We need a drilling head for small cabinet and furniture shops that bores three holes in a row in one stroke of an ordinary drill press. They drill one hole at a time now and lose the spacing. The outer bits must set anywhere from 32 to 96 mm from the middle one, equally on both sides, because everything they make follows the 32 mm hole system. One person should set it from a scale, to half a millimetre, and the setting must survive one bit jamming. They own only right-hand bits, up to 30 mm, with M10 x 1.5 shanks threaded for 12 mm. All three should run at the machine's speed. Reckon on 4 N m and 400 N of thrust per bit in wood, and 200 N of pull when backing out. Hole depths should agree within 0.5 mm.

The machines have a 55 mm quill, plain for its last 40 mm, and a Morse 2 spindle with a tang slot. The spindle's nose is up to 40 mm across and stands 10 to 22 mm out of the quill. Motors are 2.2 kW at 1,400 rpm. People will run it steadily at 2,500 rpm and now and then at 5,000. With the row square to the table, the column leaves 105 mm behind the quill's axis. Don't take more than 170 mm of height below the quill. One person lifts it on and off, so keep it under 12 kg. The machines have no spindle lock, but bits still have to be changed in place.

It will live in fine wood dust, so it must stay sealed and take fresh grease without being opened. We expect to sell about 300 a year. This is a middle-priced trade tool: it has to last, but the shops do compare prices.

# The design

**What the head has to carry**

Three bits at 4 N m ask for 12 N m. At its rated power the motor gives 2200 W / (2π × 1400/60) = 15 N m, and when one bit jams all of that can go to one spindle. I therefore size every outer drive train for 15 N m. Thrust is 3 × 400 = 1,200 N, and one outer bit cutting alone tilts the head with 400 N × 0.096 m = 38 N m.

**Moving a spindle without losing its drive**

The obvious layout puts the outer spindles on slides and drives them through telescopic shafts with universal joints. From gears 64 mm out, each spindle moves 32 mm either way. At a joint angle of 20 degrees that takes 32 / tan 20° = 88 mm between joint centres. A spindle with its bearings needs about 62 mm more, so 20 mm of the allowed 170 is left for gears, half joints and cover. It doesn't fit.

Instead, each outer spindle stands off-centre in a round carrier. The carrier's axis lies midway through the range, (32 + 96)/2 = 64 mm from the centre, and the throw is (96 − 32)/2 = 32 mm. Half a turn covers the range. The carrier turns about the axis of an idler gear, so the spindle's pinion rolls round the idler and never leaves mesh.

One gear plane can't do this. Centre gear and idler radii must add up to 64 mm, idler and spindle radii to 32 mm, and equal speed would need centre and spindle gears alike. I use two planes: 64 to 64 teeth at the rear and 32 to 32 in front, all module 1. The two reversals cancel, so all bits turn right-handed at machine speed.

The price is that at middle settings the row swings away from the housing's long axis, by up to arcsin(32/64) = 30 degrees at 55 mm pitch. Both carriers set to the same reading keep the bits in line, and the user then turns the head on the quill to square the row. At that angle the housing reaches 64 sin 30° + 60 = 92 mm behind the axis.

**Holding the setting**

A jammed outer bit loads its carrier twice: through the tooth force and through the bit's own torque. Together that is 30 N m at the motor's rated torque. A stalling motor can briefly give two or three times as much, and three times makes 90 N m. A narrow arm clamped under a 24 mm washer would hold at most 20 kN × 0.1 × 0.012 m = 24 N m. So the carrier gets a 108 mm flange that is pulled onto the housing's face. An M10 screw tightened to 24 N m gives about 12 kN, and at 52 mm radius and a friction of 0.1 that would hold only 62 N m. At 40 N m it gives 20 kN, which holds 20 kN × 0.1 × 0.052 m = 104 N m. The user tightens these screws at every change of pitch, so the 40 N m is laser-marked beside each. The flange can't grow much, as it passes the 16 mm centre nose with 2 mm to spare.

The screw threads into a hardened post, which is also the idler's axle. The post ends 1 mm short of the clamp washer, so the pull goes into the flange. The idler keeps 0.4 mm of nominal end float between its thrust washers.

Each lobe has a tick for every millimetre on its bevel. They are unevenly spaced, about 1.7 mm apart where closest. Bare ticks would have to be counted, so the tens have engraved numbers, 3 mm high.

**Gears and spindles**

At 15 N m the front teeth carry 15/0.016 = 940 N. Over 12 mm of width, with a form factor of 0.36, that is about 220 MPa at the root before shock. Case-hardened 16MnCr5 endures about 430 MPa there, and about 2.5 times that for a few loads, against 650 MPa in a threefold jam. Grinding the flanks of small lots is dear, so the teeth are hobbed thin, by 0.06 mm on the large gears and 0.05 mm on the small ones, to leave backlash after they grow in the quench.

The idler's wheel would stop the hob that cuts its pinion. The idler is therefore two pieces, keyed together, on two needle bearings.

Each outer spindle runs in two 6001 ball bearings, with spacers ground as a pair. Its 12 mm shaft is cut to 9.5 mm across the keyseat. A 9.5 mm circle alone carries 15 N m at 89 MPa, and three times as much at 267 MPa. Quenched and tempered 42CrMo4 yields in shear at about 430 MPa. The centre spindle runs in a needle bearing in front, because the carriers leave only 28 mm between their bores, and in a 6005 behind. A 5 mm cross hole in its nose takes a bar, which holds all three spindles through the gears while a bit is changed. A bar left there would fly out at the next start. The one for the box, which isn't in the model yet, therefore gets a spring that presses on the nose and pushes it right out of the 8 mm deep hole when the hand lets go.

**Getting onto the machine**

A shank fixed rigidly to the head would fight the quill for its alignment. Mine stays in the Morse socket and drives through a sliding hexagon with 0.15 mm of play a side, so the quill alone locates the head. With the spindle standing 10 to 22 mm out, the hexagon enters 13 to 25 mm. The quill bottoms in a 34 mm socket and takes the thrust directly. Four slits make jaws of that socket, and a split collar with one M8 screw closes them.

**Making 300 a year**

The housing holds about 0.8 litres of metal: 2.2 kg in aluminium 6061-T6, but nearly 6 kg in iron, which would put the head near 14 kg. Dies don't pay at this volume and almost every face needs machining, so it is milled from billet and anodised.

The back cover has a wide plate and a slender neck. Cut from solid steel, its 1.5 kg would start as a blank of over 13 kg. I sand-cast it in ductile iron round a core and turn it all over, with spigot and bearing seat in one chucking. The carriers are turned from C45 and nickel plated; the collar is C45 too. Shafts, posts and gears are turned from bar, hardened and ground where bearings or fits need it. The rear thrust washers are laser-cut from strip.

Bearings, seals, screws, keys, circlips, front thrust washers and the grease nipple are bought in standard sizes.

**Order of assembly**

1. Centre needle bearing, its snap ring and both posts go into the housing from behind.
2. From the front, each post gets its rear washer, the built idler and the front washer.
3. The drive bearing and its circlip go into the cover. The centre spindle, with key and gear, is pressed in and held by a circlip.
4. The cover is screwed on, which brings the centre gear into mesh, and the centre seal goes in from the front.
5. Each spindle with its bearings and spacers enters its carrier from the front, followed by circlip and seal. Pinion spacer, key, pinion and circlip go on behind.
6. The gears are packed with grease, the carriers pushed in and locked. Nipple, collar and shank come last.

**Check against the brief**

- Pitch 32 to 96 mm: met, and equal on both sides if the user sets both scales alike.
- Setting to 0.5 mm from the scale: to be tested. It means reading half a division, between numbered tens.
- Setting survives a jam: to be tested, friction included. With the lock screws at 40 N m it is 104 N m of hold against 90 from a stalling motor. A pull of 12 kN would take up 0.1 mm of the idler's 0.4 mm float, so 20 kN takes up 0.1 × 20/12 = 0.17 mm. That leaves 0.23 mm, which the length tolerances of housing, carrier, idler and washers must not use up.
- Right-hand bits at machine speed: met.
- Torque, thrust and pull at each bit: to be tested. The front teeth and outer shafts are sized for 15 N m against the 4 N m asked. The spindle pinion's key has less in hand: in a jam it bears 15/0.006 = 2,500 N on about 6 × 1.5 mm, or 280 MPa. Three times the torque makes that 840 MPa, which would crush a C45 key. The idler's key would bear 3 × 15/0.0145 = 3,100 N on about 4 × 1.5 mm, or 520 MPa, which is about where C45 yields. Both are therefore of 42CrMo4 hardened to 45 HRC, which yields at about 1,300 MPa.
- Bits of 30 mm: met, with 2 mm between them at the least pitch. Threads are 16 mm deep for the 12 mm shanks.
- Hole depths within 0.5 mm: to be tested. There are no shims, and I expect bearing widths to scatter the noses by up to 0.2 mm.
- Quill and spindle: met over the whole 10 to 22 mm. The 40 mm nose has a 42 mm bore.
- Column: met, 92 mm at the worst setting against 105.
- Height below the quill: met, 147 mm against 170.
- Mass: met, about 10 kg against 12. Housing, carriers, cover and collar make 8 kg of it.
- 2,500 rpm steady and 5,000 at times: missed with three bits at full load, otherwise to be tested. The rear gears run at 8 and 17 m/s. Unground and in grease, they will be loud and warm at the top speed, so that is for short spells only. At 2,500 rpm the motor gives 8.4 N m, so three bits at 4 N m need a slower speed, 8.4/12 × 2,500 = 1,750 rpm at most. Below 1,400 rpm a jam would pass the 15 N m that the head is sized for. Does a speed between these two suit the buyer?
- Bit change without a spindle lock: open. The cross hole is there, but the sprung bar is still to be drawn and sized.
- Sealing against dust: to be tested. Greasing without opening: met, through the nipple.
- Life: not shown. It has to be worked out for bearings and gears at 4 N m and 400 N.
- Price: not costed.

Other weak spots remain. The large gears may go slightly oval in the quench, so I expect some heads to have a tight spot with under 0.05 mm of backlash. Whether any binds has to be measured on hardened gears. The carriers have no end stops or detents, so friction alone keeps the pitch. And every change of pitch means squaring the row again. With the collar slack for that, the 10 kg head can drop. With the quill up, the user must first raise the table until the head rests on a block, and a warning laser-marked beside the collar's screw says so. A warning stops no fall, so the head still needs a catch that holds it while the collar is slack.

Next:

1. Draw the sprung bar, which the model that follows doesn't show. Release waits for it.
2. Jam a bit with the lock screws at 40 N m and the hardened keys in place, then do the other tests named above. Release waits for them too.
3. Design the catch, work out life, cost and the idler's length tolerances, and measure hardened gears, all before release.
4. Ask the buyer about speed, as the motor can't give 12 N m at 2,500 rpm. That need stays open until the answer is in.

design.py (build123d, millimetres) builds the pieces and their assembly, and ends with product, the parts list, where each made piece names the folder of its shop programs. Its other words: bodies: what moves as one, the first standing still; joins: how the copies of a body hold; joints: a tree, each at 0 in the pose drawn; after: joints that move first; holds_by: the pair that keeps a setting, or hand, or load; stops: copies that meet at the end of a range; couples: gears, screws, belts and cables; order: each copy with the way it comes from, and how far; show: about six seconds of the product at work; stands: false if it is held, hung or bolted down; mounted: what a wall, door or bench holds; comes_out: pulls right out; part_of: the larger machine; yearly: how many are made in a year; spec: the ratings, loads, sizes and flows of such a product.

FILE: design.py
"""Adjustable three-spindle in-line drilling head. In every piece +z points toward the bits."""
from collections import namedtuple
from math import acos, cos, degrees, pi, radians, tan

from build123d import *

LEAST_PITCH, WIDEST_PITCH = 32, 96
CENTRES = (WIDEST_PITCH + LEAST_PITCH) / 2  # centre spindle to carrier axis
THROW = (WIDEST_PITCH - LEAST_PITCH) / 2  # carrier axis to outer spindle

# Fits on the diameter, edges and threads
LOOSE, EASY, RUN, SLIP = 0.2, 0.1, 0.06, 0.03  # play
BEARING_FIT, PRESS, SQUEEZE = 0.01, 0.04, 0.2  # interference, the last for rubber
CUP_IN_STEEL, CUP_IN_ALLOY = 0.02, 0.03  # seats N6 and R6, which give a needle cup its running play
EDGE, BREAK = 0.5, 0.3
RELIEF_W, RELIEF_DEEP = 2, 0.2  # run-out for the grinding wheel
ROOT_R = 0.5  # inside corners of ribs, reliefs and keyways
CENTRE_HOLE_D, CENTRE_ANGLE = 3, 60  # for turning and grinding between centres
PITCH, TAP_DRILL = {6: 1, 8: 1.25, 10: 1.5}, {6: 5, 8: 6.8, 10: 8.5}
CAP_HEAD = {6: (10, 5), 8: (13, 6), 10: (16, 8)}  # ISO 4762: head, key

# Bought parts
Ring = namedtuple("Ring", "bore d width")
Clip = namedtuple("Clip", "groove_d groove_w edge_d")
Key = namedtuple("Key", "width length in_shaft in_hub")
SPINDLE_BEARING, DRIVE_BEARING = Ring(12, 28, 8), Ring(25, 47, 12)  # sealed 6001 and 6005
CENTRE_NEEDLES, IDLER_NEEDLES = Ring(16, 22, 12), Ring(15, 21, 12)  # HK1612 and HK1512
FRONT_WASHER = Ring(15, 28, 1)  # AS1528
LOCK_WASHER = Ring(6.4, 10, 0.7)
OUTER_SEAL, CENTRE_SEAL = Ring(16, 28, 7), Ring(16, 22, 4)
PINION_CLIP, SLEEVE_CLIP = Clip(11.5, 1.1, 15.5), Clip(23.9, 1.3, 30)  # DIN 471
CARRIER_CLIP, COVER_CLIP = Clip(29.4, 1.3, 24), Clip(49.5, 1.85, 41)  # DIN 472
CENTRE_CLIP = Clip(22.7, 1.1, 19.2)  # snap ring SB22
DRIVE_KEY, PINION_KEY, IDLER_KEY = Key(5, 14, 3, 2.3), Key(4, 10, 2.5, 1.8), Key(4, 8, 2.5, 1.8)  # DIN 6885 A

# Housing; depths count from its front face
LOBE_D, LOBE_L, BLOCK_D, HOUSING_L = 120, 64, 164, 74
WAISTS = ((80, 54), (58, 44))  # width between the lobes, and the depth that it reaches
WAIST_R, BLEND_R = 10, 3
BEVEL_L, BEVEL_ANGLE = 8, 30
FACE_R = LOBE_D / 2 - BEVEL_L * tan(radians(BEVEL_ANGLE))
TICK_SHORT, TICK_LONG = 3, 5
TICK_R, TICK_DEEP = 0.75, 0.2  # round-bottomed, and wider than a marked line
FIGURE_GRID, FIGURE_LINE, FIGURE_AT = 1.3, 0.5, 7.1  # numbers of the tens, beyond their ticks on the bevel
FIGURES = {"0": "00 02 12 10 00", "4": "02 01 11 12 10", "5": "12 02 01 11 10 00", "6": "12 02 00 10 11 01",
           "7": "02 12 10", "8": "01 11 12 02 00 10 11", "9": "11 01 02 12 10 00"}  # lines through points xy of the grid
PILOT_D, PILOT_BORE_L = 100, 44  # the long, narrow gap round a pilot keeps the grease in
GEAR_ROOM_D, GEAR_ROOM_FRONT, FLOOR = 70, 47, 57  # the wall behind carries the lock screws' pull
LAND_D, LAND_FRONT, LAND_BACK, PASSAGE_D = 19, 4.5, 6.5, 23  # between centre seal and needle bearing
NEEDLES_BACK, PASSAGE_FRONT = LAND_BACK + CENTRE_NEEDLES.width, 22
POCKET_W, POCKET_L, POCKET_R, POCKET_DEEP = 24, 32, 6, 4  # for a post's head
COVER_SCREW, COVER_SCREW_L, COVER_SCREW_SQUARE, COVER_THREAD_L = 6, 20, 90, 15
NIPPLE_AT, NIPPLE_THREAD, NIPPLE_THREAD_L, GREASE_WAY_D = (-58, -27), 6, 5.5, 4

# Back cover; depths count from its joint face
COVER_W, COVER_T, NECK_D, NECK_END = 117, 7, 62, 69
QUILL_D, QUILL_L, JAWS, JAW_GAP, JAW_L = 55, 34, 4, 6, 33  # slit socket for a 55 mm quill
JAWS_D = 60  # the step up to the neck is the shoulder that keeps the collar over the slits
SPIGOT_L, NECK_BORE, COVER_SEAT_END, COVER_HOLE_D = 13, 42, 5, 6.6

# Clamp collar
COLLAR_D, COLLAR_L, COLLAR_EDGE = 83, 30, 1
COLLAR_OFFSET = 5  # the outside is eccentric, thick on the screw's side
COLLAR_TURN = -5  # degrees on the neck
SLIT_W, MOUTH_W, MOUTH_ANGLE = 6, 13, 90
CLAMP_SCREW, CLAMP_X, CLAMP_SEAT, CLAMP_POCKET_W = 8, 37, 15, 16
CLAMP_SCREW_L, CLAMP_HOLE_D, CLAMP_THREAD_L = 30, 9, 17

# Gears: 64 to 64 teeth in the rear plane, 32 to 32 in the front one
MODULE, PRESSURE_ANGLE = 1, 20
WHEEL_TEETH, PINION_TEETH = round(CENTRES / MODULE), round(THROW / MODULE)
# Teeth are thin by half the backlash and by what they grow in the quench, as the flanks are not ground
THINNING = {WHEEL_TEETH: 0.06, PINION_TEETH: 0.05}
CENTRE_GEAR_W, WHEEL_W, PINION_W = 8, 10, 12
IDLER_L, IDLER_HUB_D, NEEDLES_INSET = 28, 29, 1
END_FLOAT = 0.4  # a lock screw at 40 N m takes up 0.17 of it
REAR_WASHER = Ring(IDLER_NEEDLES.bore + LOOSE, 35, 1)  # slides on the post with the idler, and keeps its wheel on
WHEEL_Z = REAR_WASHER.width - FLOOR
PINION_Z = WHEEL_Z + IDLER_L - PINION_W
CENTRE_HUB_D, CENTRE_HUB_EDGE, CENTRE_RECESS_D = 35, 1.5, 32  # the hub bears on the drive bearing's inner ring
CENTRE_HUB_L = HOUSING_L + COVER_SEAT_END - DRIVE_BEARING.width + WHEEL_Z

# Carrier; heights count from the underside of its flange
CARRIER_D, FLANGE_T, RIB_W, RIB_TOP, RIB_EDGE, RIB_END_BEVEL = 108, 4, 36, 12, 1, 2.5
WASHER_D, LOCK_SCREW = 24, 10
WASHER_T, WASHER_BORE, LOCK_SCREW_L = 4, 10.5, 20
PILOT_L = FLOOR - REAR_WASHER.width - IDLER_L - END_FLOAT - FRONT_WASHER.width
SHOULDER_Z, LIP_D = 3, 24
SPACER_L = 11  # of the spacers between the inner and between the outer rings, which are ground as a pair
REAR_BEARING_Z = SHOULDER_Z - SPACER_L - 2 * SPINDLE_BEARING.width
PINION_SPACER_L = REAR_BEARING_Z - PINION_Z - PINION_W

# Pivot post; lengths count from under its head
POST_D, POST_SEAT_D, POST_HEAD_D, POST_HEAD_T = IDLER_NEEDLES.bore, 20, 30, POCKET_DEEP - LOOSE
POST_SEAT_L = HOUSING_L - POCKET_DEEP - FLOOR - RELIEF_W  # only the plain shank stands above the floor
POST_LEAD_L, POST_RACE_END, POST_L, POST_THREAD_L = 1, 43, 77, 18

# Spindles; lengths count from the nose
NOSE_D, NOSE_Z = 16, 38
BIT_THREAD, BIT_THREAD_L = 10, 16  # for boring bits with an M10 x 1.5 shank
OUTER_SHOULDER, OUTER_GROOVE, OUTER_L = NOSE_Z - SHOULDER_Z, NOSE_Z - PINION_Z, 81
SHOULDER_D, SHOULDER_L = 30, 3  # sunk in the centre gear
CENTRE_SHOULDER, CENTRE_L = NOSE_Z - WHEEL_Z - CENTRE_GEAR_W + SHOULDER_L, 120
PINION_KEY_AT, DRIVE_KEY_AT = OUTER_GROOVE - PINION_W / 2, 97
TOMMY_D, TOMMY_DEEP, TOMMY_AT = 5, 8, 25  # a bar in the centre nose holds all three spindles to change a bit
TOMMY_MOUTH_D = 6.5  # countersunk, as the seal's lip passes over it

# The centre spindle ends in the drive sleeve; the socket's depths count from that end
SLEEVE_GROOVE = NOSE_Z + HOUSING_L + COVER_SEAT_END
SOCKET_AF, SOCKET_L, SOCKET_DRILL = 12, 16, 12.3  # hexagon
CHIP_ROOM_D, SOCKET_DEEP = 14.4, 29  # the chip room also takes the shank's tip
RAMP_L = (CHIP_ROOM_D - SOCKET_DRILL) / 2 / tan(radians(CENTRE_ANGLE / 2))  # at both ends of the hexagon

# Drive shank; lengths count from its shoulder. It stays in the machine's spindle, and the head slides on and off it.
MORSE_D, MORSE_TAPER, MORSE_L = 17.78, 20.02, 75  # Morse taper 2 to DIN 228 B, from its gauge line
TANG_D, TANG_T, TANG_L, TANG_R = 13.5, 6.3, 16, 6  # DIN 228 B
GAUGE_AT, SHANK_EDGE = 2, 1
HEX_D, HEX_L, HEX_PLAY = 13.4, 28, 0.3  # the play takes up an offset between the machine's quill and spindle
# The hexagon slides: the quill bottoms if the machine's spindle stands 7 to 25 out of it, and fills the collar up to 29.
MACHINE_NOSE_L = 20  # from the quill's end to the gauge line
SHANK_L = GAUGE_AT + MORSE_L
SHANK_Z = QUILL_L - NECK_END - HOUSING_L + MACHINE_NOSE_L + GAUGE_AT
SHANK_GAP = NOSE_Z - CENTRE_L - SHANK_Z

CUT = Mode.SUBTRACT
STANDING, HANGING = (Align.CENTER, Align.CENTER, Align.MIN), (Align.CENTER, Align.CENTER, Align.MAX)


def turned(*outline, mode=Mode.ADD):
    """Revolves an outline of (diameter, z) about the z axis."""
    with BuildSketch(Plane.XZ) as section:
        Polygon(*[(d / 2, z) for d, z in outline], align=None)
    revolve(section.sketch, Axis.Z, mode=mode)


def groove(d0, d1, z, width):
    """Cuts the ring between two diameters, from z on."""
    turned((d0, z), (d1, z), (d1, z + width), (d0, z + width), mode=CUT)


def relief(d, z, way):
    """Undercuts a ground diameter, above (1) or below (-1) the shoulder at z."""
    with BuildSketch(Plane.XZ) as section:
        with Locations((d / 2 - RELIEF_DEEP + RELIEF_W / 2, z + way * RELIEF_W / 2)):
            RectangleRounded(RELIEF_W, RELIEF_W, ROOT_R)
    revolve(section.sketch, Axis.Z, mode=CUT)


def rims(part, *circles):
    """The circular edges at each (diameter, z)."""
    return [e for e in part.edges().filter_by(GeomType.CIRCLE)
            if any(abs(2 * e.radius - d) + abs(e.arc_center.Z - z) < 0.001 for d, z in circles)]


def drilled_depth(thread, length):
    return length + 1.6 * PITCH[thread]


def drill_point(d, angle=140):
    return d / 2 / tan(radians(angle / 2))


def blind_hole(d, depth):
    """A drilled hole down from the current locations."""
    Cylinder(d / 2, depth, align=HANGING, mode=CUT)
    with Locations((0, 0, -depth)):
        Cone(0, d / 2, drill_point(d), align=HANGING, mode=CUT)


def tapped_hole(thread, length):
    """A blind thread down from the current locations, with its tap drill."""
    Cylinder(thread / 2, length, align=HANGING, mode=CUT)
    blind_hole(TAP_DRILL[thread], drilled_depth(thread, length))


def key_place(key, shaft_d, z):
    """The floor of a keyseat, on the shaft's +x side."""
    return Plane((shaft_d / 2 - key.in_shaft, 0, z), x_dir=(0, 0, 1), z_dir=(1, 0, 0)).location


def keyseat(key, shaft_d, z):
    with Locations(key_place(key, shaft_d, z)):
        add(make_key(key), mode=CUT)


def keyed_bore(key, bore, length):
    with BuildSketch() as hole:
        Circle(bore / 2)
        RectangleRounded(bore / 2 + key.in_hub, key.width, ROOT_R, align=(Align.MIN, Align.CENTER))
    extrude(hole.sketch, length, both=True, mode=CUT)


def gear_outline(teeth):
    """Involute spur teeth, one of them on +x."""
    pitch_r, angle = MODULE * teeth / 2, radians(PRESSURE_ANGLE)
    flank = []
    for height in (-1.25, -0.6, 0, 0.5, 1):
        r = pitch_r + height * MODULE
        roll = acos(min(pitch_r * cos(angle) / r, 1))
        half = (pi * MODULE / 2 - THINNING[teeth]) / (2 * pitch_r) + tan(angle) - angle - tan(roll) + roll
        flank.append(Vector(r, 0).rotate(Axis.Z, degrees(half)))
    with BuildSketch() as outline:
        with BuildLine():
            for tooth in range(teeth):
                ahead = [p.rotate(Axis.Z, 360 * tooth / teeth) for p in flank]
                behind = [Vector(p.X, -p.Y).rotate(Axis.Z, 360 * tooth / teeth) for p in flank]
                Spline(behind)
                RadiusArc(behind[-1], ahead[-1], -ahead[-1].length)
                Spline(ahead[::-1])
                RadiusArc(ahead[0], behind[0].rotate(Axis.Z, 360 / teeth), -ahead[0].length)
        make_face()
    return outline.sketch


def scoop(width, depth):
    """The hollow between the lobes, above a waist of that width."""
    with BuildPart() as hollow:
        with BuildSketch() as outline:
            with Locations((0, width / 2)):
                Rectangle(2 * CENTRES, LOBE_D / 2, align=(Align.CENTER, Align.MIN))
            with GridLocations(2 * CENTRES, 0, 2, 1):
                Circle(LOBE_D / 2, mode=CUT)
            fillet(outline.vertices().group_by(Axis.Y)[0], WAIST_R)
        extrude(amount=-depth)
        fillet(hollow.edges().group_by(Axis.Z)[0].filter_by_position(Axis.Y, 0, LOBE_D / 2), BLEND_R)
    return hollow.part


def tick_angle(pitch):
    """Where a pitch is read on the +x lobe."""
    return 90 - degrees(acos((CENTRES**2 + THROW**2 - pitch**2) / (2 * CENTRES * THROW)))


def ticks():
    """Angle on the +x lobe and length of each millimetre's tick."""
    for pitch in range(LEAST_PITCH, WIDEST_PITCH + 1):
        yield tick_angle(pitch), TICK_LONG if pitch % 5 == 0 or pitch in (LEAST_PITCH, WIDEST_PITCH) else TICK_SHORT


def tick_place(angle):
    """The start of a tick's axis; its -z runs down the bevel."""
    return Pos(CENTRES, 0) * Rot(Z=angle) * Pos(FACE_R, 0) * Rot(Y=-BEVEL_ANGLE) * Pos(TICK_R - TICK_DEEP, 0)


def tick(length):
    with BuildPart() as mark:
        with BuildSketch(Plane.XZ):
            SlotOverall(2 * length, 2 * TICK_R, rotation=90)
            split(bisect_by=Plane.YZ)
        revolve(axis=Axis.Z)
    return mark.part


def number_figure(figure):
    """One figure of a number, upright along y, to cut into the bevel."""
    points = [Vector(int(x) - 0.5, int(y) - 1) * FIGURE_GRID for x, y in FIGURES[figure].split()]
    with BuildPart() as mark:
        with BuildSketch():
            for start, end in zip(points, points[1:]):
                with Locations((start + end) * 0.5):
                    Rectangle(abs(end.X - start.X) + FIGURE_LINE, abs(end.Y - start.Y) + FIGURE_LINE)
        extrude(amount=TICK_DEEP, both=True)
    return mark.part


def figure_places(figure):
    """Where the scale's tens show that figure; they are upright when the bits point down."""
    return [tick_place(tick_angle(pitch)) * Plane((TICK_DEEP - TICK_R, FIGURE_GRID * (1 - 2 * n), -FIGURE_AT),
                                                  x_dir=(0, -1, 0), z_dir=(1, 0, 0)).location
            for pitch in range(LEAST_PITCH, WIDEST_PITCH + 1) if pitch % 10 == 0
            for n, shown in enumerate(str(pitch)) if shown == figure]


def make_housing():
    back = Plane((0, 0, -HOUSING_L), x_dir=(1, 0, 0), z_dir=(0, 0, -1))
    with BuildPart() as housing:
        with BuildSketch():
            SlotCenterToCenter(2 * CENTRES, LOBE_D)
        extrude(amount=-LOBE_L)
        with BuildSketch(back):
            Circle(BLOCK_D / 2)
            Rectangle(BLOCK_D, LOBE_D, mode=Mode.INTERSECT)
        extrude(amount=LOBE_L - HOUSING_L)
        for width, depth in WAISTS:
            hollow = scoop(width, depth)
            with PolarLocations(0, 2):
                add(hollow, mode=CUT)
        front = housing.faces().sort_by(Axis.Z)[-1]
        chamfer(front.edges(), LOBE_D / 2 - FACE_R, BEVEL_L, reference=front)
        with GridLocations(2 * CENTRES, 0, 2, 1):  # rooms for carrier, idler wheel and post
            Hole(PILOT_D / 2, PILOT_BORE_L)
            Hole(GEAR_ROOM_D / 2, FLOOR)
            Hole(POST_SEAT_D / 2)
        CounterBoreHole(LAND_D / 2, CENTRE_SEAL.d / 2, LAND_FRONT)
        with Locations(back):  # room for the centre gear, bearing seat and cover threads
            Hole(GEAR_ROOM_D / 2, HOUSING_L - GEAR_ROOM_FRONT)
            Hole(PASSAGE_D / 2, HOUSING_L - PASSAGE_FRONT)
            Hole((CENTRE_NEEDLES.d - CUP_IN_ALLOY) / 2, HOUSING_L - LAND_BACK)
            with GridLocations(COVER_SCREW_SQUARE, COVER_SCREW_SQUARE, 2, 2):
                tapped_hole(COVER_SCREW, COVER_THREAD_L)
        groove(0, CENTRE_CLIP.groove_d, -NEEDLES_BACK, -CENTRE_CLIP.groove_w)
        with PolarLocations(0, 2), Locations((*NIPPLE_AT, -FLOOR)):  # grease ways, for the cover either way round
            Cylinder(GREASE_WAY_D / 2, HOUSING_L - FLOOR, align=HANGING, mode=CUT)
        with BuildSketch(back):  # pockets that keep the posts from turning
            with GridLocations(2 * CENTRES, 0, 2, 1):
                RectangleRounded(POCKET_W, POCKET_L, POCKET_R)
        extrude(amount=-POCKET_DEEP, mode=CUT)
        chamfer(rims(housing, (PILOT_D, 0), (GEAR_ROOM_D, -HOUSING_L)), EDGE)
        for size in (TICK_SHORT, TICK_LONG):
            mark = tick(size)
            with PolarLocations(0, 2), Locations([tick_place(angle) for angle, length in ticks() if length == size]):
                add(mark, mode=CUT)
        for figure in FIGURES:
            mark = number_figure(figure)
            with PolarLocations(0, 2), Locations(figure_places(figure)):
                add(mark, mode=CUT)
    return housing.part


def make_back_cover():
    spigot_d, jaws_d, seat_d = GEAR_ROOM_D - RUN, JAWS_D - RUN, DRIVE_BEARING.d
    with BuildPart() as cover:
        turned((seat_d, SPIGOT_L), (spigot_d, SPIGOT_L), (spigot_d, 0), (BLOCK_D, 0), (BLOCK_D, -COVER_T),
               (NECK_D, -COVER_T), (NECK_D, COLLAR_L - NECK_END), (jaws_d, COLLAR_L - NECK_END),
               (jaws_d, -NECK_END), (QUILL_D, -NECK_END), (QUILL_D, QUILL_L - NECK_END),
               (NECK_BORE, QUILL_L - NECK_END), (NECK_BORE, -COVER_SEAT_END), (seat_d, -COVER_SEAT_END))
        chamfer(rims(cover, (seat_d, SPIGOT_L), (spigot_d, SPIGOT_L), (BLOCK_D, 0), (BLOCK_D, -COVER_T),
                     (jaws_d, -NECK_END), (QUILL_D, -NECK_END)), EDGE)
        groove(seat_d, COVER_CLIP.groove_d, DRIVE_BEARING.width - COVER_SEAT_END, COVER_CLIP.groove_w)
        Box(2 * BLOCK_D, COVER_W, 3 * NECK_END, mode=Mode.INTERSECT)
        with GridLocations(COVER_SCREW_SQUARE, COVER_SCREW_SQUARE, 2, 2):
            Hole(COVER_HOLE_D / 2)
        with Locations(NIPPLE_AT):
            Hole(NIPPLE_THREAD / 2)
        with BuildSketch(Plane.XY.offset(-NECK_END)):
            with PolarLocations(QUILL_D / 2, JAWS, start_angle=180 / JAWS):
                Rectangle(2 * JAW_GAP, JAW_GAP)
        extrude(amount=JAW_L, mode=CUT)
    return cover.part


def mouth_apex():
    """Where the two bevels at the mouth of the collar's slit would meet."""
    return COLLAR_OFFSET + (COLLAR_D**2 - MOUTH_W**2) ** 0.5 / 2 - MOUTH_W / 2 / tan(radians(MOUTH_ANGLE / 2))


def make_clamp_collar():
    screw = Plane((CLAMP_X, 0, 0), x_dir=(1, 0, 0), z_dir=(0, 1, 0))
    with BuildPart() as collar:
        with Locations((COLLAR_OFFSET, 0)):
            Cylinder(COLLAR_D / 2, COLLAR_L)
        chamfer(collar.edges().filter_by(GeomType.CIRCLE), COLLAR_EDGE)
        Hole(JAWS_D / 2)
        chamfer(rims(collar, (JAWS_D, COLLAR_L / 2)), BREAK)
        with BuildSketch(screw.offset(CLAMP_SEAT)):
            Circle(CLAMP_POCKET_W / 2)
            Rectangle(CLAMP_POCKET_W, CLAMP_POCKET_W, align=(Align.MIN, Align.CENTER))
        extrude(amount=COLLAR_D / 2, mode=CUT)
        with Locations(screw):
            Cylinder(CLAMP_HOLE_D / 2, CLAMP_SEAT, align=STANDING, mode=CUT)
            tapped_hole(CLAMP_SCREW, CLAMP_THREAD_L)
        with BuildSketch():
            Rectangle(COLLAR_D, SLIT_W, align=(Align.MIN, Align.CENTER))
            with Locations((mouth_apex(), 0)):
                Polygon((0, 0), *[Vector(MOUTH_W, 0).rotate(Axis.Z, way * MOUTH_ANGLE / 2) for way in (-1, 1)], align=None)
        extrude(amount=COLLAR_L, both=True, mode=CUT)
    return collar.part

def make_carrier():
    pilot_d = PILOT_D - EASY
    with BuildPart() as carrier:
        with BuildSketch(Plane.YZ) as section:
            with Locations((0, FLANGE_T)):
                Rectangle(2 * CARRIER_D, CARRIER_D, align=(Align.CENTER, Align.MAX))
            Rectangle(RIB_W, 2 * RIB_TOP)
            fillet(section.vertices().group_by(Axis.Y)[1].sort_by(Axis.X)[1:3], ROOT_R)
            chamfer(section.vertices().group_by(Axis.Y)[-1], RIB_EDGE)
        extrude(amount=CARRIER_D, both=True)
        turned((0, RIB_TOP), (CARRIER_D - 2 * RIB_END_BEVEL, RIB_TOP), (CARRIER_D, RIB_TOP - RIB_EDGE), (CARRIER_D, 0),
               (pilot_d, 0), (pilot_d, -PILOT_L), (0, -PILOT_L), mode=Mode.INTERSECT)
        with Locations((0, 0, RIB_TOP)):
            CounterBoreHole(POST_D / 2, WASHER_D / 2, WASHER_T)
        with Locations((THROW, 0, RIB_TOP)):
            CounterBoreHole(LIP_D / 2, SPINDLE_BEARING.d / 2, RIB_TOP - REAR_BEARING_Z)
        with Locations((THROW, 0, SHOULDER_Z)):
            Cylinder(CARRIER_CLIP.groove_d / 2, CARRIER_CLIP.groove_w, align=STANDING, mode=CUT)
        chamfer(rims(carrier, (pilot_d, -PILOT_L), (POST_D, -PILOT_L)), EDGE)
        with PolarLocations(CARRIER_D / 2 + TICK_R - TICK_DEEP, 2, start_angle=90):  # index lines; that at -y reads the pitch
            Cylinder(TICK_R, FLANGE_T, align=STANDING, mode=CUT)
    return carrier.part


def make_post():
    seat_d, tip_d = POST_SEAT_D + PRESS, POST_D - RUN
    with BuildPart() as post:
        turned((0, -POST_HEAD_T), (POST_HEAD_D, -POST_HEAD_T), (POST_HEAD_D, 0), (seat_d, 0),
               (seat_d, POST_SEAT_L - POST_LEAD_L), (seat_d - EDGE, POST_SEAT_L), (POST_D, POST_SEAT_L),
               (POST_D, POST_RACE_END), (tip_d, POST_RACE_END), (tip_d, POST_L), (0, POST_L))
        relief(POST_SEAT_D, 0, 1)
        relief(POST_D, POST_SEAT_L, 1)
        Box(POCKET_W - LOOSE, 2 * POST_HEAD_D, 3 * POST_L, mode=Mode.INTERSECT)
        with Locations((0, 0, POST_L)):
            tapped_hole(LOCK_SCREW, POST_THREAD_L)
        chamfer(rims(post, (tip_d, POST_L)), EDGE)
    return post.part

def make_centre_spindle():
    seat_d, land_d = DRIVE_BEARING.bore + BEARING_FIT, DRIVE_BEARING.bore - RUN
    neck, floor, end = SHOULDER_L - CENTRE_SHOULDER, SOCKET_DEEP - CENTRE_L, -CENTRE_L
    with BuildPart() as spindle:
        turned((0, 0), (NOSE_D, 0), (NOSE_D, neck), (SHOULDER_D, neck), (SHOULDER_D, -CENTRE_SHOULDER),
               (seat_d, -CENTRE_SHOULDER), (seat_d, -SLEEVE_GROOVE), (land_d, -SLEEVE_GROOVE), (land_d, end), (0, end))
        chamfer(rims(spindle, (NOSE_D, 0), (land_d, end)), EDGE)
        relief(NOSE_D, neck, 1)
        relief(DRIVE_BEARING.bore, -CENTRE_SHOULDER, -1)
        groove(seat_d, SLEEVE_CLIP.groove_d, -SLEEVE_GROOVE, -SLEEVE_CLIP.groove_w)
        turned((0, end), (CHIP_ROOM_D, end), (SOCKET_DRILL, end + RAMP_L), (SOCKET_DRILL, end + SOCKET_L),
               (CHIP_ROOM_D, end + SOCKET_L + RAMP_L), (CHIP_ROOM_D, floor), (0, floor), mode=CUT)
        fillet(rims(spindle, (CHIP_ROOM_D, floor)), ROOT_R)
        with BuildSketch(Plane.XY.offset(end)) as socket:
            RegularPolygon(SOCKET_AF / 2, 6, major_radius=False)
            fillet(socket.vertices(), ROOT_R)
        extrude(amount=SOCKET_L + RAMP_L, mode=CUT)
        tapped_hole(BIT_THREAD, BIT_THREAD_L)
        with Locations(Pos(NOSE_D / 2, 0, -TOMMY_AT) * Rot(Y=90)):  # in line with the keyseat
            blind_hole(TOMMY_D, TOMMY_DEEP)
            Cone(0, TOMMY_MOUTH_D / 2, TOMMY_MOUTH_D / 2, align=HANGING, mode=CUT)
        keyseat(DRIVE_KEY, DRIVE_BEARING.bore, -DRIVE_KEY_AT)
    return spindle.part


def make_outer_spindle():
    seat_d = SPINDLE_BEARING.bore + BEARING_FIT
    with BuildPart() as spindle:
        turned((0, 0), (NOSE_D, 0), (NOSE_D, -OUTER_SHOULDER), (seat_d, -OUTER_SHOULDER), (seat_d, -OUTER_L), (0, -OUTER_L))
        chamfer(rims(spindle, (NOSE_D, 0), (seat_d, -OUTER_L)), EDGE)
        relief(SPINDLE_BEARING.bore, -OUTER_SHOULDER, -1)
        groove(seat_d, PINION_CLIP.groove_d, -OUTER_GROOVE, -PINION_CLIP.groove_w)
        tapped_hole(BIT_THREAD, BIT_THREAD_L)
        keyseat(PINION_KEY, SPINDLE_BEARING.bore, -PINION_KEY_AT)
    return spindle.part


def morse_d(length):
    """The taper's diameter so far from the shank's shoulder."""
    return MORSE_D - (length - GAUGE_AT) / MORSE_TAPER


def make_drive_shank():
    taper_l, centre_l = SHANK_L - TANG_L, drill_point(CENTRE_HOLE_D, CENTRE_ANGLE)
    with BuildPart() as shank:
        turned((0, HEX_L - centre_l), (CENTRE_HOLE_D, HEX_L), (HEX_D, HEX_L), (HEX_D, 0),
               (morse_d(0), 0), (morse_d(taper_l), -taper_l),
               (TANG_D, -taper_l), (TANG_D, -SHANK_L), (CENTRE_HOLE_D, -SHANK_L), (0, centre_l - SHANK_L))
        chamfer(rims(shank, (HEX_D, HEX_L), (TANG_D, -SHANK_L)), SHANK_EDGE)
        with BuildSketch(*[Plane.YZ.rotated((0, 0, turn)) for turn in range(0, 360, 60)]):  # the hexagon's flats
            with Locations(((SOCKET_AF - HEX_PLAY) / 2, 0)):
                RectangleRounded(HEX_D, 2 * HEX_L, ROOT_R, align=Align.MIN)
        extrude(amount=HEX_D, both=True, mode=CUT)
        with BuildSketch(Plane.XZ):  # the tang's flats
            with Locations((0, -SHANK_L)), GridLocations(TANG_T + TANG_D, 0, 2, 1):
                RectangleRounded(TANG_D, 2 * TANG_L, TANG_R)
        extrude(amount=TANG_D, both=True, mode=CUT)
    return shank.part


def plain_gear(teeth, width, bore, key):
    with BuildPart() as gear:
        extrude(gear_outline(teeth), width)
        keyed_bore(key, bore, width)
    return gear.part


def make_centre_gear():
    with BuildPart() as gear:
        Cylinder(CENTRE_HUB_D / 2, CENTRE_HUB_L, align=HANGING)
        chamfer(rims(gear, (CENTRE_HUB_D, -CENTRE_HUB_L)), CENTRE_HUB_EDGE)
        extrude(gear_outline(WHEEL_TEETH), CENTRE_GEAR_W)
        groove(0, CENTRE_RECESS_D, CENTRE_GEAR_W, -SHOULDER_L)
        fillet(rims(gear, (CENTRE_HUB_D, 0), (CENTRE_RECESS_D, CENTRE_GEAR_W - SHOULDER_L)), ROOT_R)
        keyed_bore(DRIVE_KEY, DRIVE_BEARING.bore, CENTRE_HUB_L)
    return gear.part


def make_idler_wheel():
    return plain_gear(WHEEL_TEETH, WHEEL_W, IDLER_HUB_D, IDLER_KEY)


def make_spindle_pinion():
    return plain_gear(PINION_TEETH, PINION_W, SPINDLE_BEARING.bore, PINION_KEY)


def make_idler_pinion():
    hub_d = IDLER_HUB_D - SLIP  # a tight wheel would close the hub on its needle bearing
    with BuildPart() as pinion:
        Cylinder(hub_d / 2, WHEEL_W, align=STANDING)
        chamfer(rims(pinion, (hub_d, 0)), EDGE)
        keyseat(IDLER_KEY, IDLER_HUB_D, WHEEL_W / 2)
        extrude(Pos(Z=WHEEL_W) * gear_outline(PINION_TEETH), IDLER_L - WHEEL_W)
        Hole((IDLER_NEEDLES.d - CUP_IN_STEEL) / 2)
    return pinion.part


def make_ring(bore, outside, width):
    with BuildPart() as ring:
        Cylinder(outside / 2, width, align=STANDING)
        Hole(bore / 2)
        chamfer(ring.edges().filter_by(GeomType.CIRCLE), BREAK)
    return ring.part


def make_clamp_washer():
    return make_ring(WASHER_BORE, WASHER_D - LOOSE, WASHER_T)


def make_bearing_spacer():
    return make_ring(LIP_D, SPINDLE_BEARING.d - LOOSE, SPACER_L)


def make_inner_spacer():
    return make_ring(SPINDLE_BEARING.bore + LOOSE, NOSE_D, SPACER_L)


def make_pinion_spacer():
    return make_ring(SPINDLE_BEARING.bore + LOOSE, NOSE_D, PINION_SPACER_L)


def make_ball_bearing(bore, outside, width):
    """Inner ring, and outer ring with balls and seals."""
    between = bore + 0.32 * (outside - bore)
    return make_ring(bore, between, width), make_ring(between + 0.02, outside, width)


def make_running_ring(bore, outside, width):
    return make_ring(bore + 0.04, outside, width)  # a thrust washer, or a cup and its needles, with their play


def flat_washer(bore, outside, width):
    with BuildPart() as washer:
        Cylinder(outside / 2, width, align=STANDING)
        Hole(bore / 2)
    return washer.part


def make_rear_thrust_washer():
    return flat_washer(*REAR_WASHER)


def make_lock_washer():
    return flat_washer(*LOCK_WASHER)  # pressed flat, without its serrations


def make_seal(bore, outside, width):
    with BuildPart() as seal:
        turned((outside + SQUEEZE, 0), (bore + 1.5, 0), (bore - SQUEEZE, -0.7 * width), (bore + 2, -0.7 * width),
               (bore + 2.5, -1.5), (outside - 2.5, -1.5), (outside - 2.5, -width), (outside + SQUEEZE, -width))
    return seal.part


def make_circlip(groove_d, groove_w, edge_d):
    with BuildPart() as clip:  # even in width, without its lugs
        with BuildSketch():
            Circle(max(groove_d, edge_d) / 2)
            Circle(min(groove_d, edge_d) / 2, mode=CUT)
            Rectangle(groove_d, groove_d / 5, align=(Align.MAX, Align.CENTER), mode=CUT)
        extrude(amount=groove_w - 0.1)
    return clip.part


def make_key(key):
    with BuildPart() as bar:
        with BuildSketch():
            SlotOverall(key.length, key.width)
        extrude(amount=key.width)
        fillet(bar.edges().filter_by(Plane.XY), ROOT_R)
    return bar.part


def make_cap_screw(thread, length):
    head_d, key = CAP_HEAD[thread]
    with BuildPart() as screw:
        turned((0, thread), (head_d, thread), (head_d, 0), (thread, 0), (thread, -length), (0, -length))
        fillet(rims(screw, (head_d, thread)), thread / 10)
        chamfer(rims(screw, (thread, -length)), 0.6)
        with BuildSketch(Plane.XY.offset(thread)):
            RegularPolygon(key / 2, 6, major_radius=False)
        extrude(amount=-0.55 * thread, mode=CUT)
    return screw.part


def make_grease_nipple():
    with BuildPart() as nipple:
        turned((0, -NIPPLE_THREAD_L), (NIPPLE_THREAD, -NIPPLE_THREAD_L), (NIPPLE_THREAD, 3),
               (4.5, 5.5), (6.5, 7), (6.5, 8), (4, 10), (0, 10))
        with BuildSketch():
            RegularPolygon(3.5, 6, major_radius=False)
        extrude(amount=3)
    return nipple.part


AXIS_HEIGHT, FRONT, REAR = LOBE_D / 2, [-1, 0, 0], [1, 0, 0]
head = Location(Plane((0, 0, AXIS_HEIGHT), x_dir=(0, -1, 0), z_dir=FRONT))
centre = head * Rot(Z=-90)
lobes = [head * Rot(Z=turn) * Pos(CENTRES, 0) for turn in (0, 180)]
idlers = [lobe * Pos(Z=WHEEL_Z) * Rot(Z=180 / WHEEL_TEETH) for lobe in lobes]
outers = [lobe * Pos(THROW, 0) * Rot(Z=180 / WHEEL_TEETH) for lobe in lobes]
cover = head * Pos(Z=-HOUSING_L)
collar = cover * Pos(Z=COLLAR_L / 2 - NECK_END) * Rot(Z=COLLAR_TURN)

if __name__ == "__main__":
    over = Rot(X=180)
    cover_back = cover * Pos(Z=-COVER_T) * over
    cover_holes = [cover_back * hole for hole in GridLocations(COVER_SCREW_SQUARE, COVER_SCREW_SQUARE, 2, 2)]
    idler_keys = [idler * key_place(IDLER_KEY, IDLER_HUB_D, WHEEL_W / 2) for idler in idlers]
    pinion_keys = [outer * key_place(PINION_KEY, SPINDLE_BEARING.bore, NOSE_Z - PINION_KEY_AT) for outer in outers]
    spacers = [outer * Pos(Z=REAR_BEARING_Z + SPINDLE_BEARING.width) for outer in outers]
    bearings = [outer * Pos(Z=z) for z in (SHOULDER_Z - SPINDLE_BEARING.width, REAR_BEARING_Z) for outer in outers]
    cups = [idler * Pos(Z=z) for z in (NEEDLES_INSET, IDLER_L - IDLER_NEEDLES.width - NEEDLES_INSET) for idler in idlers]
    on_washer = Pos(Z=LOCK_WASHER.width)
    spindle_inner, spindle_outer = make_ball_bearing(*SPINDLE_BEARING)
    drive_inner, drive_outer = make_ball_bearing(*DRIVE_BEARING)
    assembly = Compound(children=[
        head * make_housing(),  # Housing-1
        cover * make_back_cover(),  # Back cover-1
        *[place * on_washer * make_cap_screw(COVER_SCREW, COVER_SCREW_L) for place in cover_holes],  # Cover screw
        *[place * make_lock_washer() for place in cover_holes],  # Lock washer
        cover * Pos(*NIPPLE_AT, -COVER_T) * over * make_grease_nipple(),  # Grease nipple-1
        collar * make_clamp_collar(),  # Clamp collar-1
        collar * Pos(CLAMP_X, CLAMP_SEAT) * Rot(X=-90) * make_cap_screw(CLAMP_SCREW, CLAMP_SCREW_L),  # Clamp screw-1
        cover * Pos(Z=-COVER_SEAT_END) * drive_outer,  # Drive bearing outer-1
        cover * Pos(Z=-COVER_SEAT_END) * drive_inner,  # Drive bearing inner-1
        cover * Pos(Z=DRIVE_BEARING.width - COVER_SEAT_END) * make_circlip(*COVER_CLIP),  # Cover circlip-1
        centre * Pos(Z=SHANK_Z) * make_drive_shank(),  # Drive shank-1
        head * Pos(Z=NOSE_Z - SLEEVE_GROOVE) * over * make_circlip(*SLEEVE_CLIP),  # Sleeve circlip-1
        centre * Pos(Z=WHEEL_Z) * make_centre_gear(),  # Centre gear-1
        centre * Pos(Z=NOSE_Z) * make_centre_spindle(),  # Centre spindle-1
        centre * key_place(DRIVE_KEY, DRIVE_BEARING.bore, NOSE_Z - DRIVE_KEY_AT) * make_key(DRIVE_KEY),  # Drive key-1
        head * Pos(Z=-LAND_BACK) * over * make_running_ring(*CENTRE_NEEDLES),  # Centre needle bearing-1
        head * Pos(Z=-NEEDLES_BACK) * over * make_circlip(*CENTRE_CLIP),  # Centre snap ring-1
        head * Pos(Z=CENTRE_SEAL.width - LAND_FRONT) * make_seal(*CENTRE_SEAL),  # Centre seal-1
        *[lobe * Pos(Z=POCKET_DEEP - HOUSING_L) * make_post() for lobe in lobes],  # Post
        *[idler * make_idler_pinion() for idler in idlers],  # Idler pinion
        *[idler * make_idler_wheel() for idler in idlers],  # Idler wheel
        *[place * make_key(IDLER_KEY) for place in idler_keys],  # Idler key
        *[place * make_running_ring(*IDLER_NEEDLES) for place in cups],  # Idler needle bearing
        *[lobe * Pos(Z=-FLOOR) * make_rear_thrust_washer() for lobe in lobes],  # Rear thrust washer
        *[lobe * Pos(Z=-PILOT_L) * over * make_running_ring(*FRONT_WASHER) for lobe in lobes],  # Front thrust washer
        *[lobe * make_carrier() for lobe in lobes],  # Carrier
        *[lobe * Pos(Z=RIB_TOP - WASHER_T) * make_clamp_washer() for lobe in lobes],  # Clamp washer
        *[lobe * Pos(Z=RIB_TOP) * make_cap_screw(LOCK_SCREW, LOCK_SCREW_L) for lobe in lobes],  # Lock screw
        *[outer * Pos(Z=NOSE_Z) * make_outer_spindle() for outer in outers],  # Outer spindle
        *[place * spindle_inner for place in bearings],  # Spindle bearing inner
        *[place * spindle_outer for place in bearings],  # Spindle bearing outer
        *[place * make_bearing_spacer() for place in spacers],  # Bearing spacer
        *[place * make_inner_spacer() for place in spacers],  # Inner spacer
        *[outer * Pos(Z=SHOULDER_Z) * make_circlip(*CARRIER_CLIP) for outer in outers],  # Carrier circlip
        *[outer * Pos(Z=RIB_TOP) * make_seal(*OUTER_SEAL) for outer in outers],  # Outer seal
        *[outer * Pos(Z=PINION_Z + PINION_W) * make_pinion_spacer() for outer in outers],  # Pinion spacer
        *[outer * Pos(Z=PINION_Z) * make_spindle_pinion() for outer in outers],  # Spindle pinion
        *[place * make_key(PINION_KEY) for place in pinion_keys],  # Pinion key
        *[outer * Pos(Z=PINION_Z) * over * make_circlip(*PINION_CLIP) for outer in outers],  # Pinion circlip
    ])


def made(name, material, finish):
    return {name: {"folder": name.lower().replace(" ", "_"), "material": material, "finish": finish}}


def put(way, travel, *copies):
    return {"put": list(copies), "from": list(way), "travel": travel}


SIDES = (1, 2)  # of the pieces that a side has twice, the second copy is numbered n + 2
NOSES = ("Centre spindle-1", "Outer spindle-1", "Outer spindle-2")
BIT_TORQUE, BIT_THRUST = 4, 400  # N m and N, for a 30 mm bit in wood
MACHINE_TORQUE = 15  # N m, from 2.2 kW at 1400 rpm
LOCK_ENGAGED = LOCK_SCREW_L - (RIB_TOP + HOUSING_L - POCKET_DEEP - POST_L)
GEAR_STEEL, SHAFT_STEEL = "case-hardening steel 16MnCr5", "alloy steel 42CrMo4"
TURNING_STEEL, STRIP_STEEL = "free-cutting steel 11SMnPb30", "spring steel"
NEEDLES = {"material": "bearing steel 100Cr6", "finish": "steel"}  # their cup is of case-hardened sheet
THRUST = {"material": STRIP_STEEL, "finish": "steel"}
KEY = {"material": "steel C45", "finish": "steel"}
HARD_KEY = {"material": SHAFT_STEEL, "finish": "steel"}  # at 45 HRC, to outlast a jam
SPRING = {"material": "spring steel", "finish": "blackened steel"}
CLIP = {**SPRING, "flexible": True}
SEAL = {"material": "rubber NBR", "finish": "#3c3a3a rubber"}  # moulded over a steel case

product = {
    "name": "Adjustable three-spindle drilling head",
    "yearly": 300,
    "pieces": {
        **made("Housing", "aluminium 6061-T6", "black anodised"),
        **made("Back cover", "ductile iron", "blackened steel"),  # black oxide on iron
        **made("Clamp collar", "steel C45", "blackened steel"),  # its warning is laser-marked beside the screw
        **made("Carrier", "steel C45", "nickel"),  # 40 N m is laser-marked beside the lock screw
        **made("Clamp washer", SHAFT_STEEL, "blackened steel"),
        **made("Post", GEAR_STEEL, "steel"),
        **made("Centre spindle", GEAR_STEEL, "polished steel"),
        **made("Outer spindle", SHAFT_STEEL, "polished steel"),
        **made("Drive shank", SHAFT_STEEL, "steel"),
        **made("Centre gear", GEAR_STEEL, "steel"),
        **made("Idler wheel", GEAR_STEEL, "steel"),
        **made("Idler pinion", GEAR_STEEL, "steel"),
        **made("Spindle pinion", GEAR_STEEL, "steel"),
        **made("Bearing spacer", TURNING_STEEL, "steel"),
        **made("Inner spacer", TURNING_STEEL, "steel"),
        **made("Pinion spacer", TURNING_STEEL, "steel"),
        **made("Rear thrust washer", STRIP_STEEL, "steel"),
        "Lock screw": {"bought": f"ISO4762 M{LOCK_SCREW}x{LOCK_SCREW_L}", "finish": "blackened steel"},
        "Clamp screw": {"bought": f"ISO4762 M{CLAMP_SCREW}x{CLAMP_SCREW_L}", "finish": "blackened steel"},
        "Cover screw": {"bought": f"ISO4762 M{COVER_SCREW}x{COVER_SCREW_L}", "finish": "blackened steel"},
        "Lock washer": {"bought": "serrated safety washer M6, 6.4 x 10 x 0.7", **SPRING},
        # the ball bearings are 2RS C3, sealed on both sides and with play for their tight inner rings
        "Spindle bearing inner": {"bought": "BEARING 6001"},
        "Spindle bearing outer": {"bought": "BEARING 6001"},
        "Drive bearing inner": {"bought": "BEARING 6005"},
        "Drive bearing outer": {"bought": "BEARING 6005"},
        "Centre needle bearing": {"bought": "drawn cup needle bearing HK1612, 16 x 22 x 12", **NEEDLES},
        "Idler needle bearing": {"bought": "drawn cup needle bearing HK1512, 15 x 21 x 12", **NEEDLES},
        "Front thrust washer": {"bought": "thrust washer AS1528, 15 x 28 x 1", **THRUST},

        "Outer seal": {"bought": "radial shaft seal 16 x 28 x 7 NBR", **SEAL},
        "Centre seal": {"bought": "radial shaft seal 16 x 22 x 4 NBR", **SEAL},
        "Drive key": {"bought": "parallel key DIN 6885 A 5 x 5 x 14", **KEY},
        "Idler key": {"bought": "hardened parallel key DIN 6885 A 4 x 4 x 8", **HARD_KEY},
        "Pinion key": {"bought": "hardened parallel key DIN 6885 A 4 x 4 x 10", **HARD_KEY},
        "Pinion circlip": {"bought": "circlip DIN 471 for shaft 12", **CLIP},
        "Sleeve circlip": {"bought": "circlip DIN 471 for shaft 25", **CLIP},
        "Carrier circlip": {"bought": "circlip DIN 472 for bore 28", **CLIP},
        "Cover circlip": {"bought": "circlip DIN 472 for bore 47", **CLIP},
        "Centre snap ring": {"bought": "snap ring SB22 for bore 22", **CLIP},
        "Grease nipple": {"bought": "grease nipple DIN 71412 A M6", "material": TURNING_STEEL, "finish": "zinc steel",
                          "threads": [{"male": True, "d": NIPPLE_THREAD, "pitch": 1,  # a taper thread
                                       "from": [0, 0, 0], "to": [0, 0, -NIPPLE_THREAD_L]}]},
    },
    "bodies": {
        "frame": ["Housing-1"],
        "centre": ["Centre spindle-1", "Centre gear-1", "Drive key-1", "Drive bearing inner-1", "Sleeve circlip-1"],
        "shank": ["Drive shank-1"],
        **{f"idler {n}": [f"Idler pinion-{n}", f"Idler wheel-{n}", f"Idler key-{n}",
                          f"Idler needle bearing-{n}", f"Idler needle bearing-{n + 2}"] for n in SIDES},
        **{f"carrier {n}": [f"Carrier-{n}", f"Clamp washer-{n}", f"Outer seal-{n}", f"Carrier circlip-{n}",
                            f"Bearing spacer-{n}", f"Spindle bearing outer-{n}", f"Spindle bearing outer-{n + 2}"]
           for n in SIDES},
        **{f"spindle {n}": [f"Outer spindle-{n}", f"Spindle pinion-{n}", f"Pinion key-{n}", f"Pinion spacer-{n}",
                            f"Pinion circlip-{n}", f"Inner spacer-{n}",
                            f"Spindle bearing inner-{n}", f"Spindle bearing inner-{n + 2}"] for n in SIDES},
        **{f"lock {n}": [f"Lock screw-{n}"] for n in SIDES},
    },
    "joins": [
        ["Clamp collar-1", "Back cover-1", "clamp"],
        ["Centre needle bearing-1", "Housing-1", "press"],
        ["Centre snap ring-1", "Housing-1", "snap"],
        ["Centre seal-1", "Housing-1", "press"],
        ["Centre gear-1", "Centre spindle-1", "press"],  # lightly; it is keyed, and lies between shoulder and bearing
        ["Drive bearing inner-1", "Centre spindle-1", "press"],
        ["Cover circlip-1", "Back cover-1", "snap"],
        ["Sleeve circlip-1", "Centre spindle-1", "snap"],
        *[[f"Post-{n}", "Housing-1", "press"] for n in SIDES],
        *[[f"Outer seal-{n}", f"Carrier-{n}", "press"] for n in SIDES],
        *[[f"Carrier circlip-{n}", f"Carrier-{n}", "snap"] for n in SIDES],
        *[[f"Spindle pinion-{n}", f"Outer spindle-{n}", "press"] for n in SIDES],  # lightly; key and circlip carry the load
        *[[f"Pinion circlip-{n}", f"Outer spindle-{n}", "snap"] for n in SIDES],
        *[[f"Idler needle bearing-{k}", f"Idler pinion-{n}", "press"] for n in SIDES for k in (n, n + 2)],
        *[[f"Spindle bearing inner-{k}", f"Outer spindle-{n}", "press"] for n in SIDES for k in (n, n + 2)],
    ],

    "joints": [
        # the machine's spindle turns the shank by taper and tang, and the shank the centre spindle by its hexagon
        {"name": "drive", "type": "hinge", "on": "frame", "moves": "centre", "at": head.position, "axis": FRONT},
        {"name": "shank", "type": "slide", "on": "centre", "moves": "shank", "at": cover.position, "axis": REAR,
         "range": [-SHANK_GAP, HEX_L - SHANK_GAP], "comes_out": True},
        *[joint for n, lobe, outer in zip(SIDES, lobes, outers) for joint in (
            {"name": f"idler {n}", "type": "hinge", "on": "frame", "moves": f"idler {n}", "at": lobe.position, "axis": FRONT},
            {"name": f"lock {n}", "type": "screw", "on": "frame", "moves": f"lock {n}", "at": lobe.position, "axis": FRONT,
             "pitch": PITCH[LOCK_SCREW], "range": [0, 360 * LOCK_ENGAGED / PITCH[LOCK_SCREW]], "comes_out": True},
            {"name": f"pitch {n}", "type": "hinge", "on": "frame", "moves": f"carrier {n}", "at": lobe.position, "axis": FRONT,
             "after": {f"lock {n}": 180}, "holds_by": [f"Carrier-{n}", "Housing-1"]},
            {"name": f"spindle {n}", "type": "hinge", "on": f"carrier {n}", "moves": f"spindle {n}",
             "at": outer.position, "axis": FRONT},
        )],
    ],
    "stops": [{"joint": "shank", "at": -SHANK_GAP, "between": ["Drive shank-1", "Centre spindle-1"]}],
    "couples": [couple for n in SIDES for couple in (
        {"follows": f"idler {n}", "drive": "drive", "ratio": -1, "between": [f"Idler wheel-{n}", "Centre gear-1"]},
        # a spindle also turns once for each turn of its carrier, as its pinion rolls round the idler's
        {"follows": f"spindle {n}", "drive": f"idler {n}", "ratio": -1,
         "between": [f"Spindle pinion-{n}", f"Idler pinion-{n}"]},
    )],
    "order": [
        {"put": ["Housing-1"]},
        put(REAR, 75, "Centre needle bearing-1"),
        put(REAR, 60, "Centre snap ring-1"),
        put(REAR, 90, "Post-1", "Post-2"),
        put(FRONT, 75, "Rear thrust washer-1", "Rear thrust washer-2"),
        *[step for n, idler in zip(SIDES, idlers) for step in (
            {"group": f"idler {n}", "steps": [
                {"put": [f"Idler pinion-{n}"]},
                put(idler.x_axis.direction, 10, f"Idler key-{n}"),
                put(REAR, 15, f"Idler wheel-{n}"),
                put(REAR, 20, f"Idler needle bearing-{n}"),
                put(FRONT, 20, f"Idler needle bearing-{n + 2}")]},
            put(FRONT, 75, f"@idler {n}"))],
        put(FRONT, 45, "Front thrust washer-1", "Front thrust washer-2"),
        {"group": "cover", "steps": [
            {"put": ["Back cover-1"]},
            put(FRONT, 25, "Drive bearing outer-1", "Drive bearing inner-1"),
            put(FRONT, 15, "Cover circlip-1"),
            {"group": "centre", "steps": [
                {"put": ["Centre spindle-1"]},
                put(centre.x_axis.direction, 10, "Drive key-1"),
                put(REAR, 40, "Centre gear-1")]},
            put(FRONT, 30, "@centre"),  # a tube in the neck backs the inner ring
            put(REAR, 75, "Sleeve circlip-1")]},
        put(REAR, 120, "@cover"),
        put(REAR, 90, *[f"Lock washer-{k}" for k in range(1, 5)]),
        put(REAR, 25, "Cover screw-1", "Cover screw-2", "Cover screw-3", "Cover screw-4"),
        put(FRONT, 45, "Centre seal-1"),
        *[step for n, outer in zip(SIDES, outers) for step in (
            {"group": f"carrier {n}", "steps": [
                {"put": [f"Outer spindle-{n}"]},
                put(REAR, 55, f"Spindle bearing inner-{n}", f"Spindle bearing outer-{n}"),
                put(REAR, 50, f"Inner spacer-{n}", f"Bearing spacer-{n}"),
                put(REAR, 35, f"Spindle bearing inner-{n + 2}", f"Spindle bearing outer-{n + 2}"),
                put(REAR, 65, f"Carrier-{n}"),
                put(FRONT, 40, f"Carrier circlip-{n}"),
                put(FRONT, 40, f"Outer seal-{n}"),
                put(REAR, 25, f"Pinion spacer-{n}"),
                put(outer.x_axis.direction, 25, f"Pinion key-{n}"),
                put(REAR, 25, f"Spindle pinion-{n}"),
                put(REAR, 10, f"Pinion circlip-{n}")]},
            put(FRONT, 90, f"@carrier {n}"))],
        put(FRONT, 35, "Clamp washer-1", "Clamp washer-2"),
        put(FRONT, 55, "Lock screw-1", "Lock screw-2"),
        put(REAR, 15, "Grease nipple-1"),
        put(REAR, 35, "Clamp collar-1"),
        put(collar.y_axis.direction, 60, "Clamp screw-1"),
        put(REAR, 85, "Drive shank-1"),
    ],
    "show": [
        {"move": {"drive": 720}, "seconds": 1, "steady": True},
        {"move": {"lock 1": 180, "lock 2": 180}, "seconds": 0.6},
        {"move": {"pitch 1": 180, "pitch 2": 180}, "seconds": 2.4},
        {"move": {"lock 1": 0, "lock 2": 0}, "seconds": 0.6},
        {"move": {"drive": 1800}, "seconds": 1.5, "steady": True},
    ],
    "part_of": "drill press",
    "stands": False,
    "mounted": ["Back cover-1"],  # its neck is clamped on the machine's quill
    "spec": {
        "size": [NOSE_Z - SHANK_Z + SHANK_L, 2 * CENTRES + LOBE_D, LOBE_D],
        "grams": 10000,
        "mates": [[nose, f"M{BIT_THREAD}"] for nose in NOSES],
        "work": [{"drive": "drive", "by": "motor", "out": f"spindle {n}", "travel": 360,
                  "newtons": 1000 * BIT_TORQUE, "rated": 1000 * MACHINE_TORQUE} for n in SIDES],
        "loads": [*[{"on": nose, "newtons": BIT_THRUST, "way": REAR} for nose in NOSES],
                  {"joint": "drive", "newton_metres": len(NOSES) * BIT_TORQUE},
                  *[{"joint": f"spindle {n}", "newton_metres": BIT_TORQUE} for n in SIDES]],
    },
}
